Subject: Upper louver tool for thick turret presses

Hello,

We supply punch press tooling to cabinet and air-handling shops. They want to form vent louvers on the press they already have, so we need the upper half of a louver forming tool. We expect to sell 300 a year. Our die shop will cut the lower half, with its sprung stripper, to match your form.

The tool works in mild steel (350 MPa shear strength) and aluminium up to 2 mm, and in stainless up to 1.2 mm. Each louver should be at least 70 mm long and stand at least 5 mm above the sheet, with no scrap to clear. Rows step at 20 mm, and the louvers must be able to face any of four directions at right angles.

It goes into the thick turret D station. The bore is 110 mm, with a 12 mm key that needs a way 5 mm deep, measured from the bore. Lifter springs hold the tool up on a flat ring between 112 and 130 mm diameter. The form must lie inside an 88.9 mm circle. The working length must be adjustable from 205 to 210 mm. Above the turret, stay within 150 mm diameter.

The station's tools are rated at 157 kN. A tool set too long takes the press's full 294 kN, and it must not break when that happens. Presses run at up to 150 hits a minute, and operators oil the tool by hand once a shift.

Setters need to change the length in steps of 0.05 mm with ordinary hand tools, without dismantling anything. One person lifts the tool in, so keep it under 12 kg.

We are aiming for a making cost below 600 euros. Renewing a worn form should cost no more than a third of that.

Regards,
Tooling purchasing

---

**What the slit and the press ask for**

The slit sets the working force. For a louver about 80 mm long in 2 mm mild steel it is 80 × 2 × 350 = 56 kN. Stainless at 1.2 mm and roughly 550 MPa takes 53 kN, and aluminium shears more easily than steel, so mild steel governs. Forming and the stripper add to this, and I expect about 80 kN in all. I size for the station's 157 kN and then look at 294 kN as a mishap. Slitting along one edge also pushes the form sideways. I take 10 kN for that, an estimate to be confirmed.

The mass limit shapes the layout. A plain 110 mm steel cylinder 205 mm long weighs 15.3 kg, before it has anything to hang by. So the full diameter goes only where the turret guides it, and a slim post carries the blow down from the ram.

**Keeping the expensive steel small**

The form could be cut straight into the foot of the guide. Then the whole guide, 110 mm across and 117 mm long, would be tool steel: 8.7 kg of it, scrapped when the form wears out. A separate insert needs a block of about 110 × 50 × 25 mm, or 1.1 kg. With renewal limited to a third of the tool's cost, the insert wins. It is D2 at about 60 HRC, milled soft, hardened and ground, with the cavity spark-eroded and polished.

The insert sits in a slot 50 mm wide and 17 mm deep across the guide's foot. Its base is 49.98 mm wide, so the slot walls take the side thrust. Screws from below would be simpler, but their heads would leave holes in the face that clamps the sheet, and each regrind would bring them nearer to it. Four M8 × 70 screws therefore come from above and enter the insert by 9 mm. They only retain it, because the blow passes through the slot floor. An 8 mm dowel keeps the insert's ends inside the guide's diameter.

**The lip between two louvers**

The cavity has one flat wall on the tool's centre line, whose edge slits the sheet. The roof falls away from it on a 15 mm radius, from 6 mm deep at the edge, and blends into the face through R2 at the back and ends. Only the straight edge cuts, so the metal stays attached and there is no slug. The mouth is 82 mm long.

The last louver made stands 20 mm away, on the outer side of that cutting edge. An upright lip 3.5 mm thick would clear it, but 10 kN acting 5 mm below the cavity's root gives 50,000 / (80 × 3.5² / 6) = 306 MPa, in a hard steel with an inside corner of only 0.5 mm radius. I keep the 3.5 mm land and slope the outer side at 45°. The lip is then 9.5 mm thick at the root and the stress falls to 42 MPa. The slope still passes the last louver with 3 mm to spare. The nose stands 8 mm proud of the base, so the base clears a 6 mm louver by 2 mm.

**Guide, flange and post**

The guide body is 109.97 mm in diameter, which leaves 0.03 mm of play in the bore, and 109 mm long. It slides all day on one oiling a shift, so it is 20MnCr5, turned and milled soft, then case hardened and ground. That gives a hard skin over a tough core. Two shallow ring grooves hold the oil. Four keyways 12.04 mm wide give the four directions, and two of them run on through the insert's ends. The slot's corners are relieved so that the wheel can finish both floor and walls.

Turning body and flange from one bar would put 4.1 kg of steel around the guide into the chip bin, and the shoulder would stop the grinding wheel short. Leaving the post on the flange would waste another 6 kg. With this cost target I accept both joints. The flange is toughened C45, 135 × 14 mm, with a flat underside out to 132 mm for the lifter springs. Four 14 mm holes let the insert screws through, and they clear the 56 mm head above by 1.1 mm. The form can be changed without disturbing anything else.

The post is 42CrMo4, bought toughened to about 30 HRC (yield near 780 MPa), so no quench distorts its thread. Its weakest section is the thread root where the post screw's drilled hole reaches up inside it, about 706 mm². That gives 222 MPa at 157 kN and 416 MPa at 294 kN. Between the post's foot and the guide, around the guide's 22 mm recess, the flange sees about 121 MPa at 157 kN.

**Setting the length, then standing the blow**

Shims would adjust the length, but changing them means dismantling. I use a head on an M33 × 1.5 thread: 0.05 mm is 12° of turn, or nearly 6 mm of travel at the rim.

The question is how to lock it. A plain nut tightened up against the head lifts it onto the wrong thread flanks. With about 0.1 mm of play on the pitch diameter, the first blow would drive the head down by 0.06 mm, more than one setting step. So I split the head. Three M5 screws pull a ring up towards it, and the head is already seated on the flanks that carry the blow. At 8 N m each screw pulls about 8 kN, 24 kN together. A gap of 1 to 1.5 mm stays open between head and ring, so the pull reaches the thread.

The head needs a solid roof as well as a long thread. The roof is 16 mm thick. Treated as a simply supported plate, it sees 1.24 × 195 × (16.8/16)² = 267 MPa at 157 kN. A hub below the rim carries the thread down inside the ring, with 22.5 mm engaged at the 210 mm setting. Taking half the thread cylinder as metal, the shear is 157,000 / 1,131 = 139 MPa. The struck face is 32 mm across, inside the lock screws, and is hardened. Head and ring are turned from the same toughened steel as the post. Flange, post, head and ring are blackened.

**Putting it together**

All screws and both pins are standard bought parts.

1. Press the dowel into the body and the 5 mm pin into the flange.
2. Seat the post over the pin and pull it down with an M10 screw from below.
3. Screw the flange to the body.
4. Run on the ring, then the head, set the gap and fit the lock screws.
5. Fit the insert last. Its screw pattern is off centre, so it goes in only one way round.

**Check against the brief**

- Louver at least 70 × 5 mm, no scrap: met by the form, 82 mm at the mouth and 6 mm deep. About 1 mm of regrinding uses up the height margin.
- 88.9 mm circle: met by the cavity, whose mouth reaches 82 mm. The flat face around it, which only clamps, goes beyond the circle.
- 20 mm rows: met with 2 mm at the tightest place, provided each row steps away from the last louver. Columns side by side need more than 89 mm between centres.
- Four directions, bore, key and spring ring: met. The keyways stand 90° apart, 12.04 mm wide for the 12 mm key and 55 − 50 = 5 mm deep from the bore. The guide is 109.97 mm in 110 mm, and the flange is flat to 132 mm, past the ring's 130 mm.
- Length 205 to 210 mm: met. The head meets the post at 204 mm.
- Steps of 0.05 mm with hand tools: the thread allows them, with a hexagon key and the knurl, but nothing marks the 12°. Thirty lines round the ring and a pointer on the flange must be added; until then the setter judges it by eye or gauges the length.
- 150 mm diameter: met, 135 mm.
- Under 12 kg: met, 10.5 kg.
- 157 kN: to be tested. Against yield, the sections above have margin. The worst place is the roof's inner corner beside a lock screw hole, which I estimate at 485 MPa against 780 MPa. Fatigue there and at the post's thread root has still to be worked out.
- 294 kN without breaking: to be tested. That corner scales to about 910 MPa, above yield, so I expect it to take a small set in compression. I accept that for a mishap.
- 150 hits a minute on one oiling a shift: to be tested.
- Cost: not costed, neither the tool against 600 euros nor a new insert against 200. Both need pricing before release. The small insert, the separate flange and post, the toughened bar and the standard screws serve it.

One weakness remains in handling. The nose's corners reach 54.1 mm from the axis and enter the bore before the body's rounded foot does, so the tool must be lowered in centred within about 0.9 mm, and then within 0.2 mm as the insert's base follows. The base's ends have an R2 lead-in, but it stops short of the nose's back corners. Those corners must be cut back so that the round can run on past them.

design.py (build123d, millimetres) builds the pieces and their assembly, and ends with product, the parts list, where each made piece names the folder of its shop programs. Its other words: bodies: what moves as one, the first standing still; joins: how the copies of a body hold; joints: a tree, each at 0 in the pose drawn; after: joints that move first; holds_by: the pair that keeps a setting, or hand, or load; stops: copies that meet at the end of a range; order: each copy with the way it comes from, and how far; show: about six seconds of the product at work; stands: false if it is held, hung or bolted down; comes_out: pulls right out; part_of: the larger machine; yearly: how many are made in a year; spec: the ratings, loads, sizes and flows of such a product.

FILE: design.py
"""Louver forming tool for the D station of a thick turret punch press: the upper assembly."""
from math import radians, sqrt, tan

from build123d import *


# Threads: pitch, tap drill, clearance hole, counterbore; in blind holes the tap's lead of 3 pitches ends past the screw
PITCH = {5: 0.8, 8: 1.25, 10: 1.5}
TAP_DRILL = {5: 4.2, 8: 6.8, 10: 8.5}
CLEARANCE = {5: 5.5, 8: 9, 10: 11}
COUNTERBORE = {5: 9, 8: 14}
CAP_HEAD = {5: (8.5, 4), 8: (13, 6), 10: (16, 8)}  # ISO 4762: head, key

# Guide body
STATION_BORE, GUIDE_PLAY = 110, 0.03  # thick turret D station (3 1/2 in)
BODY_D, BODY_H = STATION_BORE - GUIDE_PLAY, 109
BODY_ROUND = 3  # leads into the turret bore
TAPER_W, TAPER_H = 1.5, 4
GROOVE_Z, GROOVE_R, GROOVE_DEPTH = (35, 80), 1.5, 0.6  # oil grooves
TURRET_KEY, KEY_PLAY = 12, 0.04  # the D station's turret key
KEYWAYS, KEY_W, KEY_FLOOR, KEY_ROOT_R = 4, TURRET_KEY + KEY_PLAY, 50, 0.5
SLOT_W, SLOT_DEPTH, SLOT_RELIEF_D = 50, 17, 2
RECESS_D, RECESS_DEPTH = 22, 18  # centres the flange and clears the post screw; the post stands over solid steel
EDGE = 0.5

# Louver insert
INSERT_W, INSERT_D = SLOT_W - 0.02, STATION_BORE - 0.4
NOTCH_W = TURRET_KEY + 0.2  # lets the turret key pass to the body's keyway
NOSE_L, NOSE_H, NOSE_SLANT = 96, 8, 45  # the slant clears the louver made before
LAND = 3.5  # from the cutting edge to the slant
SLANT_ROOT_R, END_ROOT_R = 3, 1
BASE_ROUND, ROUND_FROM, ROUND_TO, ROUND_RUN_OUT = 2, -32, 8, 16  # lead-in on the base's ends: radius, two angles, length
INSERT_H = NOSE_H + SLOT_DEPTH
SLANT_ROOT_Y = -LAND - NOSE_H * tan(radians(NOSE_SLANT))
LOUVER_L, LOUVER_W = 80, 12  # inside the D station's 88.9 circle
LOUVER_H, CAVITY_ROOT_R = 6, 0.5  # depth of the cavity
HOOD_R = (LOUVER_W**2 + LOUVER_H**2) / (2 * LOUVER_H)
BEND_R = 2  # the sheet, up to 2 thick, bends over the cavity's back and ends
INSERT_SCREW, INSERT_SCREW_L, INSERT_SCREW_SINK = 8, 70, 31
INSERT_SCREWS = [Pos(Y=LOUVER_W / 2) * at for at in GridLocations(72, 18, 2, 2)]  # over the nose and clear of the head
INSERT_TAPPED, INSERT_DRILLED = 14, 16
DOWEL_D, DOWEL_L, DOWEL_IN_BODY = 8, 20, 12
KNOCK_OUT_D = CLEARANCE[INSERT_SCREW]  # vents the dowel's hole and takes a drift
DOWEL_SLIP_D, DOWEL_SLIP_DEPTH = 8.05, 10  # ground; the slot locates the blade, the dowel keeps its ends inside the guide
PIN_OVERSIZE, PIN_HOLE_UNDERSIZE = 0.01, 0.01  # m6 pins pressed into N7 holes

# Flange
FLANGE_D, FLANGE_H, FLANGE_CHAMFER = 135, 14, 1.5  # rests on the turret's lifter springs
SPIGOT_D, SPIGOT_H = RECESS_D - 0.2, 3
SEAT_D, SEAT_DEPTH = 48, 3  # takes the post
FLANGE_SCREW, FLANGE_SCREW_L, FLANGE_SCREW_SINK = 8, 20, 8.5
FLANGE_SCREWS = GridLocations(50, 68, 2, 2).local_locations
BODY_TAPPED, BODY_DRILLED = 20, 24

# Length thread, M33 x 1.5 6H/6g
THREAD_D, THREAD_PITCH, THREAD_CHAMFER = 33, 1.5, 1
MALE_D, FEMALE_D = THREAD_D - 0.05, THREAD_D + 0.15  # the post's crests and the nuts' roots; 0.1 play on the pitch diameter
CORE_D = THREAD_D - THREAD_PITCH

# Post
POST_D, POST_SHOULDER, POST_H = SEAT_D - 0.1, 9, 60
POST_FILLET, RUN_OUT = 6, 2  # the thread runs out on the full shank, above the fillet
THREAD_FROM = POST_SHOULDER + POST_FILLET + RUN_OUT
TIP_D, TIP_H = 23, 3.5  # clears the rounded corner of the head's roof
POST_SCREW, POST_SCREW_L, POST_TAPPED, POST_DRILLED = 10, 25, 17, 20
PIN_D, PIN_L, PIN_IN_POST, PIN_X = 5, 14, 5, 19  # pressed into a through hole of the flange
PIN_SLIP_D, PIN_SLIP_DEPTH = 5.2, 6

# Split head
HEAD_D, HEAD_RIM_H, HEAD_CHAMFER = 56, 17, 1.5
FACE_D, CROWN_H = 32, 9  # the face that the ram strikes, inside the lock screws
HEAD_H = HEAD_RIM_H + CROWN_H
ROOF, ROOF_R = 16, 5  # solid steel under the struck face, and its corner in the bore
ROOF_Z = HEAD_H - ROOF
UNDERCUT_D, UNDERCUT_H, UNDERCUT_RAMP = 33.6, 8.5, 2  # end of the threaded bore
HEAD_GAP = THREAD_PITCH  # stays open, so that head and ring bear on opposite thread flanks
RING_NUT_H, RING_BORE_D = 9, 52  # a thin lock nut whose skirt covers the hub
HUB_D, HUB_H = RING_BORE_D - 0.5, 22
RING_H = RING_NUT_H + HUB_H
RING_KNURL_H, KNURL_GROOVE_DEPTH = 8.5, 0.5  # the ring's knurled band ends in a groove
LOCK_SCREW, LOCK_SCREW_L, LOCK_SCREW_SEAT = 5, 45, 14
LOCK_SCREWS = PolarLocations(21.5, 3).local_locations

# Heights above the insert's face, with the tool set short
TOOL_L, TOOL_L_MAX = 205, 210  # working lengths of a thick turret upper tool
BODY_Z = NOSE_H
FLANGE_Z = BODY_Z + BODY_H
POST_Z = FLANGE_Z + FLANGE_H - SEAT_DEPTH
HEAD_Z = TOOL_L - HEAD_H
RING_Z = HEAD_Z - HEAD_GAP - RING_H

STANDING = (Align.CENTER, Align.CENTER, Align.MIN)
HANGING = (Align.CENTER, Align.CENTER, Align.MAX)


def rims(part):
    """The round edges of a part, from the lowest up."""
    return part.edges().filter_by(GeomType.CIRCLE).sort_by(Axis.Z)


def make_guide_body():
    with BuildPart() as body:
        with BuildSketch(Plane.XZ) as section:
            r = BODY_D / 2
            Polygon((0, 0), (r, 0), (r, BODY_H - TAPER_H), (r - TAPER_W, BODY_H), (0, BODY_H), align=None)
            fillet(section.vertices().group_by(Axis.Y)[0].sort_by(Axis.X)[-1], BODY_ROUND)
            with Locations([(r - GROOVE_DEPTH + GROOVE_R, z) for z in GROOVE_Z]):
                Circle(GROOVE_R, mode=Mode.SUBTRACT)
        revolve(axis=Axis.Z)
        with BuildSketch():  # keyways
            with PolarLocations(KEY_FLOOR, KEYWAYS):
                RectangleRounded(KEY_W, KEY_W, KEY_ROOT_R, align=(Align.MIN, Align.CENTER))
        extrude(amount=BODY_H, mode=Mode.SUBTRACT)
        with BuildSketch(Plane.YZ):  # insert slot with relieved corners
            Rectangle(SLOT_W, SLOT_DEPTH, align=(Align.CENTER, Align.MIN))
            with Locations((-SLOT_W / 2, SLOT_DEPTH), (SLOT_W / 2, SLOT_DEPTH)):
                Circle(SLOT_RELIEF_D / 2)
        extrude(amount=BODY_D, both=True, mode=Mode.SUBTRACT)
        with Locations((0, 0, SLOT_DEPTH)):
            Hole((DOWEL_D - PIN_HOLE_UNDERSIZE) / 2, DOWEL_IN_BODY)
        with Locations((0, 0, BODY_H)):
            CounterSinkHole(RECESS_D / 2, RECESS_D / 2 + EDGE, RECESS_DEPTH, 90)
            Hole(KNOCK_OUT_D / 2, BODY_H - SLOT_DEPTH - DOWEL_IN_BODY)
            with Locations(INSERT_SCREWS):
                CounterBoreHole(CLEARANCE[INSERT_SCREW] / 2, COUNTERBORE[INSERT_SCREW] / 2, INSERT_SCREW_SINK)
            with Locations(FLANGE_SCREWS):
                Hole(TAP_DRILL[FLANGE_SCREW] / 2, BODY_DRILLED)
                Hole(FLANGE_SCREW / 2, BODY_TAPPED)
    return body.part


def make_louver_insert():
    straight = LOUVER_L / 2 - LOUVER_W
    hood_centre, bend_centre = Vector(0, LOUVER_H - HOOD_R), Vector(sqrt(LOUVER_W**2 + 2 * LOUVER_H * BEND_R), BEND_R)
    blend = hood_centre + (bend_centre - hood_centre).normalized() * HOOD_R  # where the hood meets the bend
    with BuildPart() as cavity:  # its flat wall, on the tool's centre line, is the cutting edge
        with BuildSketch(Plane.YZ.offset(straight)) as section:
            with BuildLine():
                hood = RadiusArc((0, LOUVER_H), blend, HOOD_R)
                bend = TangentArc(blend, (bend_centre.X, 0), tangent=hood % 1)
                Polyline(bend @ 1, bend_centre + (BEND_R, -BEND_R), bend_centre + (BEND_R, -2 * BEND_R), (0, -BEND_R), hood @ 0)
            make_face()
        revolve(axis=Axis((straight, 0, 0), (0, 0, -1)), revolution_arc=90)
        extrude(section.sketch, amount=straight, dir=(-1, 0, 0))
        mirror(about=Plane.YZ)
        fillet(cavity.faces().sort_by(Axis.Y)[0].edges().filter_by_position(Axis.Z, -CAVITY_ROOT_R, INSERT_H), CAVITY_ROOT_R)
    with BuildPart() as lead_in:  # rounds the ends of the base, and runs out before the nose
        with BuildLine(Plane.XY.offset(NOSE_H)):
            rim = CenterArc((0, 0), INSERT_D / 2, ROUND_FROM, ROUND_TO - ROUND_FROM)
            PolarLine(rim @ 1, ROUND_RUN_OUT, ROUND_TO + 90)
        with BuildSketch(Plane.XZ.rotated((0, 0, ROUND_FROM))):
            with Locations((INSERT_D / 2 - BASE_ROUND, NOSE_H + BASE_ROUND)):
                Rectangle(2 * BASE_ROUND, 2 * BASE_ROUND, align=(Align.MIN, Align.MAX))
                Circle(BASE_ROUND, mode=Mode.SUBTRACT)
        sweep()
        mirror(about=Plane.YZ)
    with BuildPart() as insert:
        with BuildSketch():
            Circle(INSERT_D / 2)
            Rectangle(2 * INSERT_D, INSERT_W, mode=Mode.INTERSECT)
        extrude(amount=INSERT_H)
        chamfer(insert.edges().group_by(Axis.Z)[-1], EDGE)
        with BuildSketch(Plane.YZ) as side:  # slanted side of the nose
            Polygon((-LAND, 0), (SLANT_ROOT_Y, NOSE_H), (-SLOT_W, NOSE_H), (-SLOT_W, 0), align=None)
            fillet(side.vertices().group_by(Axis.Y)[-1].sort_by(Axis.X)[-1], SLANT_ROOT_R)
        extrude(amount=INSERT_D, both=True, mode=Mode.SUBTRACT)
        with BuildSketch(Plane.XZ):  # ends of the nose
            with GridLocations(2 * NOSE_L, 0, 2, 1):
                RectangleRounded(NOSE_L, 2 * NOSE_H, END_ROOT_R)
        extrude(amount=SLOT_W, both=True, mode=Mode.SUBTRACT)
        add(lead_in.part, mode=Mode.SUBTRACT)
        with BuildSketch():  # two of the body's keyways run on through the base
            with PolarLocations(KEY_FLOOR, 2):
                RectangleRounded(NOTCH_W, NOTCH_W, KEY_ROOT_R, align=(Align.MIN, Align.CENTER))
        extrude(amount=INSERT_H, mode=Mode.SUBTRACT)
        add(cavity.part, mode=Mode.SUBTRACT)
        with Locations((0, 0, INSERT_H)):
            Hole(DOWEL_SLIP_D / 2, DOWEL_SLIP_DEPTH)
            with Locations(INSERT_SCREWS):
                Hole(TAP_DRILL[INSERT_SCREW] / 2, INSERT_DRILLED)
                Hole(INSERT_SCREW / 2, INSERT_TAPPED)
    return insert.part


def make_flange():
    with BuildPart() as flange:
        Cylinder(FLANGE_D / 2, FLANGE_H, align=STANDING)
        chamfer(rims(flange), FLANGE_CHAMFER)
        Cylinder(SPIGOT_D / 2, SPIGOT_H, align=HANGING)
        chamfer(rims(flange)[0], EDGE)
        Hole(CLEARANCE[POST_SCREW] / 2)
        with Locations((PIN_X, 0)):
            Hole((PIN_D - PIN_HOLE_UNDERSIZE) / 2)
        with Locations(INSERT_SCREWS):  # the insert is changed with the flange on
            Hole(COUNTERBORE[INSERT_SCREW] / 2)
        with Locations((0, 0, FLANGE_H)):
            Hole(SEAT_D / 2, SEAT_DEPTH)
            chamfer(flange.edges(Select.LAST).sort_by(Axis.Z)[-1], EDGE)
            with Locations(FLANGE_SCREWS):
                CounterBoreHole(CLEARANCE[FLANGE_SCREW] / 2, COUNTERBORE[FLANGE_SCREW] / 2, FLANGE_SCREW_SINK)
    return flange.part


def make_post():
    with BuildPart() as post:
        with BuildSketch(Plane.XZ) as section:
            Polygon((0, 0), (POST_D / 2, 0), (POST_D / 2, POST_SHOULDER), (MALE_D / 2, POST_SHOULDER),
                    (MALE_D / 2, POST_H - TIP_H), (TIP_D / 2, POST_H), (0, POST_H), align=None)
            fillet(section.vertices().group_by(Axis.Y)[1].sort_by(Axis.X)[0], POST_FILLET)
            chamfer(section.vertices().group_by(Axis.X)[-1], EDGE)
        revolve(axis=Axis.Z)
        Hole(TAP_DRILL[POST_SCREW] / 2, POST_DRILLED)
        Hole(POST_SCREW / 2, POST_TAPPED)
        with Locations((PIN_X, 0)):
            Hole(PIN_SLIP_D / 2, PIN_SLIP_DEPTH)
    return post.part


def make_striking_head():
    with BuildPart() as head:
        Cylinder(HEAD_D / 2, HEAD_RIM_H, align=STANDING)  # knurled on the lathe, drawn plain
        chamfer(rims(head)[0], HEAD_CHAMFER)
        with Locations((0, 0, HEAD_RIM_H)):
            Cone(HEAD_D / 2, FACE_D / 2, CROWN_H, align=STANDING)
        Cylinder(HUB_D / 2, HUB_H, align=HANGING)
        chamfer(rims(head)[0], EDGE)
        with Locations((0, 0, -HUB_H)):
            Hole(FEMALE_D / 2, HUB_H + ROOF_Z - ROOF_R)
        with BuildSketch(Plane.XZ) as undercut:
            with Locations((0, ROOF_Z - UNDERCUT_H)):
                Polygon((0, 0), (CORE_D / 2, 0), (UNDERCUT_D / 2, UNDERCUT_RAMP), (UNDERCUT_D / 2, UNDERCUT_H), (0, UNDERCUT_H), align=None)
            fillet(undercut.vertices().group_by(Axis.Y)[-1].sort_by(Axis.X)[-1], ROOF_R)
        revolve(axis=Axis.Z, mode=Mode.SUBTRACT)
        with Locations((0, 0, HEAD_H)), Locations(LOCK_SCREWS):
            CounterBoreHole(CLEARANCE[LOCK_SCREW] / 2, COUNTERBORE[LOCK_SCREW] / 2, HEAD_H - LOCK_SCREW_SEAT)
    return head.part


def make_lock_ring():
    with BuildPart() as ring:
        Cylinder(HEAD_D / 2, RING_H, align=STANDING)  # knurled on the lathe, drawn plain
        chamfer(rims(ring)[0], EDGE)
        chamfer(rims(ring)[-1], HEAD_CHAMFER)
        with Locations((0, 0, RING_H - RING_KNURL_H)):
            Torus(HEAD_D / 2 - KNURL_GROOVE_DEPTH + GROOVE_R, GROOVE_R, mode=Mode.SUBTRACT)
        with Locations((0, 0, RING_H)):
            CounterBoreHole(FEMALE_D / 2, RING_BORE_D / 2, HUB_H)
        with Locations(LOCK_SCREWS):
            Hole(LOCK_SCREW / 2)
    return ring.part


def make_cap_screw(d, length):
    head_d, key = CAP_HEAD[d]
    with BuildPart() as screw:
        Cylinder(head_d / 2, d, align=STANDING)
        Cylinder(d / 2, length, align=HANGING)
        chamfer([rims(screw)[0], rims(screw)[-1]], d / 10)
        with BuildSketch(Plane.XY.offset(d)):
            RegularPolygon(key / 2, 6, major_radius=False)
        extrude(amount=-0.55 * d, mode=Mode.SUBTRACT)
    return screw.part


def make_dowel(d, length):
    with BuildPart() as dowel:
        Cylinder((d + PIN_OVERSIZE) / 2, length, align=STANDING)
        chamfer(rims(dowel), d / 10)
    return dowel.part


if __name__ == "__main__":
    insert_screw = make_cap_screw(INSERT_SCREW, INSERT_SCREW_L)
    flange_screw = make_cap_screw(FLANGE_SCREW, FLANGE_SCREW_L)
    lock_screw = make_cap_screw(LOCK_SCREW, LOCK_SCREW_L)
    assembly = Compound(children=[
        Location((0, 0, BODY_Z)) * make_guide_body(),  # Guide body-1
        Location((0, 0, 0)) * make_louver_insert(),  # Louver insert-1
        Location((0, 0, FLANGE_Z)) * make_flange(),  # Flange-1
        Location((0, 0, POST_Z)) * make_post(),  # Post-1
        Location((0, 0, RING_Z)) * make_lock_ring(),  # Lock ring-1
        Location((0, 0, HEAD_Z)) * make_striking_head(),  # Striking head-1
        Location((0, 0, INSERT_H + DOWEL_IN_BODY - DOWEL_L)) * make_dowel(DOWEL_D, DOWEL_L),  # Insert dowel-1
        Location((PIN_X, 0, POST_Z + PIN_IN_POST - PIN_L)) * make_dowel(PIN_D, PIN_L),  # Post pin-1
        Location((0, 0, FLANGE_Z - SPIGOT_H), (180, 0, 0)) * make_cap_screw(POST_SCREW, POST_SCREW_L),  # Post screw-1
        *[Pos(Z=FLANGE_Z - INSERT_SCREW_SINK) * at * insert_screw for at in INSERT_SCREWS],  # Insert screw
        *[Pos(Z=FLANGE_Z + FLANGE_H - FLANGE_SCREW_SINK) * at * flange_screw for at in FLANGE_SCREWS],  # Flange screw
        *[Pos(Z=HEAD_Z + LOCK_SCREW_SEAT) * at * lock_screw for at in LOCK_SCREWS],  # Lock screw
    ])


def copies(name, places):
    return [f"{name}-{n + 1}" for n in range(len(places))]


def length_thread(male, start, end):
    return [{"male": male, "d": THREAD_D, "pitch": THREAD_PITCH, "from": [0, 0, start], "to": [0, 0, end]}]


UP, DOWN = [0, 0, 1], [0, 0, -1]
LOCKS = copies("lock", LOCK_SCREWS)
SLACK = 180  # degrees of a lock screw that free the head
SCREW_OUT = 360 * (LOCK_SCREW_L + 1 - LOCK_SCREW_SEAT - HUB_H - HEAD_GAP) / PITCH[LOCK_SCREW]
SHORTEST = 360 * (POST_Z + POST_H - HEAD_Z - ROOF_Z) / THREAD_PITCH
LONGEST = 360 * (TOOL_L_MAX - TOOL_L) / THREAD_PITCH
HEAD_OFF = 360 * (POST_H - POST_SHOULDER) / THREAD_PITCH
PRESS_N = 294000  # D station tools are rated 16 tonnes, but set too long this one takes all of a 30 tonne press
SIDE_N = 10000  # thrust on the blade from slitting 2 mm steel

product = {
    "name": "Thick turret louver forming tool, D station, upper assembly",
    "yearly": 300,
    "part_of": "CNC turret punch press",
    "stands": False,  # hangs by its flange in the upper turret
    "pieces": {
        "Guide body": {"folder": "guide_body", "material": "case-hardening steel 20MnCr5", "finish": "ground steel"},
        "Louver insert": {"folder": "louver_insert", "material": "tool steel D2", "finish": "#a39990 steel"},  # uncoated, tinted by tempering
        "Flange": {"folder": "flange", "material": "steel C45", "finish": "blackened steel"},
        "Post": {"folder": "post", "material": "alloy steel 42CrMo4", "finish": "blackened steel",
                 "threads": length_thread(True, THREAD_FROM, POST_H - TIP_H)},
        "Lock ring": {"folder": "lock_ring", "material": "alloy steel 42CrMo4", "finish": "blackened steel",
                      "threads": length_thread(False, 0, RING_NUT_H)},
        "Striking head": {"folder": "striking_head", "material": "alloy steel 42CrMo4", "finish": "blackened steel",
                          "threads": length_thread(False, -HUB_H, ROOF_Z - UNDERCUT_H)},
        "Insert dowel": {"bought": f"hardened dowel pin ISO 8734 {DOWEL_D} m6 x {DOWEL_L}", "material": "bearing steel 100Cr6", "finish": "steel"},
        "Post pin": {"bought": f"hardened dowel pin ISO 8734 {PIN_D} m6 x {PIN_L}", "material": "bearing steel 100Cr6", "finish": "steel"},
        # All screws are class 12.9; the short post and flange screws go in with medium thread locker
        "Post screw": {"bought": f"ISO4762 M{POST_SCREW}x{POST_SCREW_L}", "finish": "blackened steel"},
        "Insert screw": {"bought": f"ISO4762 M{INSERT_SCREW}x{INSERT_SCREW_L}", "finish": "blackened steel"},
        "Flange screw": {"bought": f"ISO4762 M{FLANGE_SCREW}x{FLANGE_SCREW_L}", "finish": "blackened steel"},
        "Lock screw": {"bought": f"ISO4762 M{LOCK_SCREW}x{LOCK_SCREW_L}", "finish": "blackened steel"},
    },
    "bodies": {
        "tool": ["Guide body-1", "Louver insert-1", "Flange-1", "Post-1", "Insert dowel-1", "Post pin-1", "Post screw-1",
                 *copies("Insert screw", INSERT_SCREWS), *copies("Flange screw", FLANGE_SCREWS)],
        "head": ["Striking head-1", "Lock ring-1"],
        **{lock: [screw] for lock, screw in zip(LOCKS, copies("Lock screw", LOCK_SCREWS))},
    },
    "joins": [["Insert dowel-1", "Guide body-1", "press"], ["Post pin-1", "Flange-1", "press"]],
    "joints": [
        # The working stroke is the whole tool sliding in the press's turret, so it has no joint here
        # The tool works up to LONGEST; the rest of the range takes the head off
        # The lock screws hold the setting by drawing head and ring against opposite flanks of the post's thread
        {"name": "length", "type": "screw", "on": "tool", "moves": "head", "at": [0, 0, HEAD_Z], "axis": UP,
         "pitch": THREAD_PITCH, "range": [SHORTEST, HEAD_OFF], "after": dict.fromkeys(LOCKS, SLACK),
         "holds_by": ["Lock ring-1", "Post-1"], "comes_out": True},
        *[{"name": lock, "type": "screw", "on": "head", "moves": lock, "at": [at.position.X, at.position.Y, HEAD_Z],
           "axis": UP, "pitch": PITCH[LOCK_SCREW], "range": [0, SCREW_OUT], "comes_out": True}
          for lock, at in zip(LOCKS, LOCK_SCREWS)],
    ],
    "stops": [{"joint": "length", "at": SHORTEST, "between": ["Striking head-1", "Post-1"]}],
    "order": [
        {"put": ["Guide body-1"]},
        {"put": ["Insert dowel-1"], "from": DOWN, "travel": 40},
        {"group": "top", "steps": [
            {"put": ["Flange-1"]},
            {"put": ["Post pin-1"], "from": UP, "travel": 20},
            {"put": ["Post-1"], "from": UP, "travel": 30},
            {"put": ["Post screw-1"], "from": DOWN, "travel": 40}]},
        {"put": ["@top"], "from": UP, "travel": 40},
        {"put": copies("Flange screw", FLANGE_SCREWS), "from": UP, "travel": 40},
        {"put": ["Lock ring-1"], "from": UP, "travel": 60},
        {"put": ["Striking head-1"], "from": UP, "travel": 45},
        {"put": copies("Lock screw", LOCK_SCREWS), "from": UP, "travel": 60},
        {"put": ["Louver insert-1"], "from": DOWN, "travel": 40},
        {"put": copies("Insert screw", INSERT_SCREWS), "from": UP, "travel": 190},
    ],
    "show": [
        {"move": dict.fromkeys(LOCKS, 6 * 360), "seconds": 1},
        {"move": {"length": LONGEST}, "seconds": 2.5},
        {"move": {"length": LONGEST / 2}, "seconds": 1.5},
        {"move": dict.fromkeys(LOCKS, 0), "seconds": 1},
    ],
    "spec": {
        "size": [FLANGE_D, FLANGE_D, TOOL_L],
        "grams": 10500,
        "mates": [["Guide body-1", "thick turret D station guide 110"]],
        "loads": [{"on": "Striking head-1", "newtons": PRESS_N, "way": DOWN, "at": [0, 0, TOOL_L]},
                  {"on": "Louver insert-1", "newtons": SIDE_N, "way": [0, -1, 0], "at": [0, 0, 1]}],
    },
}
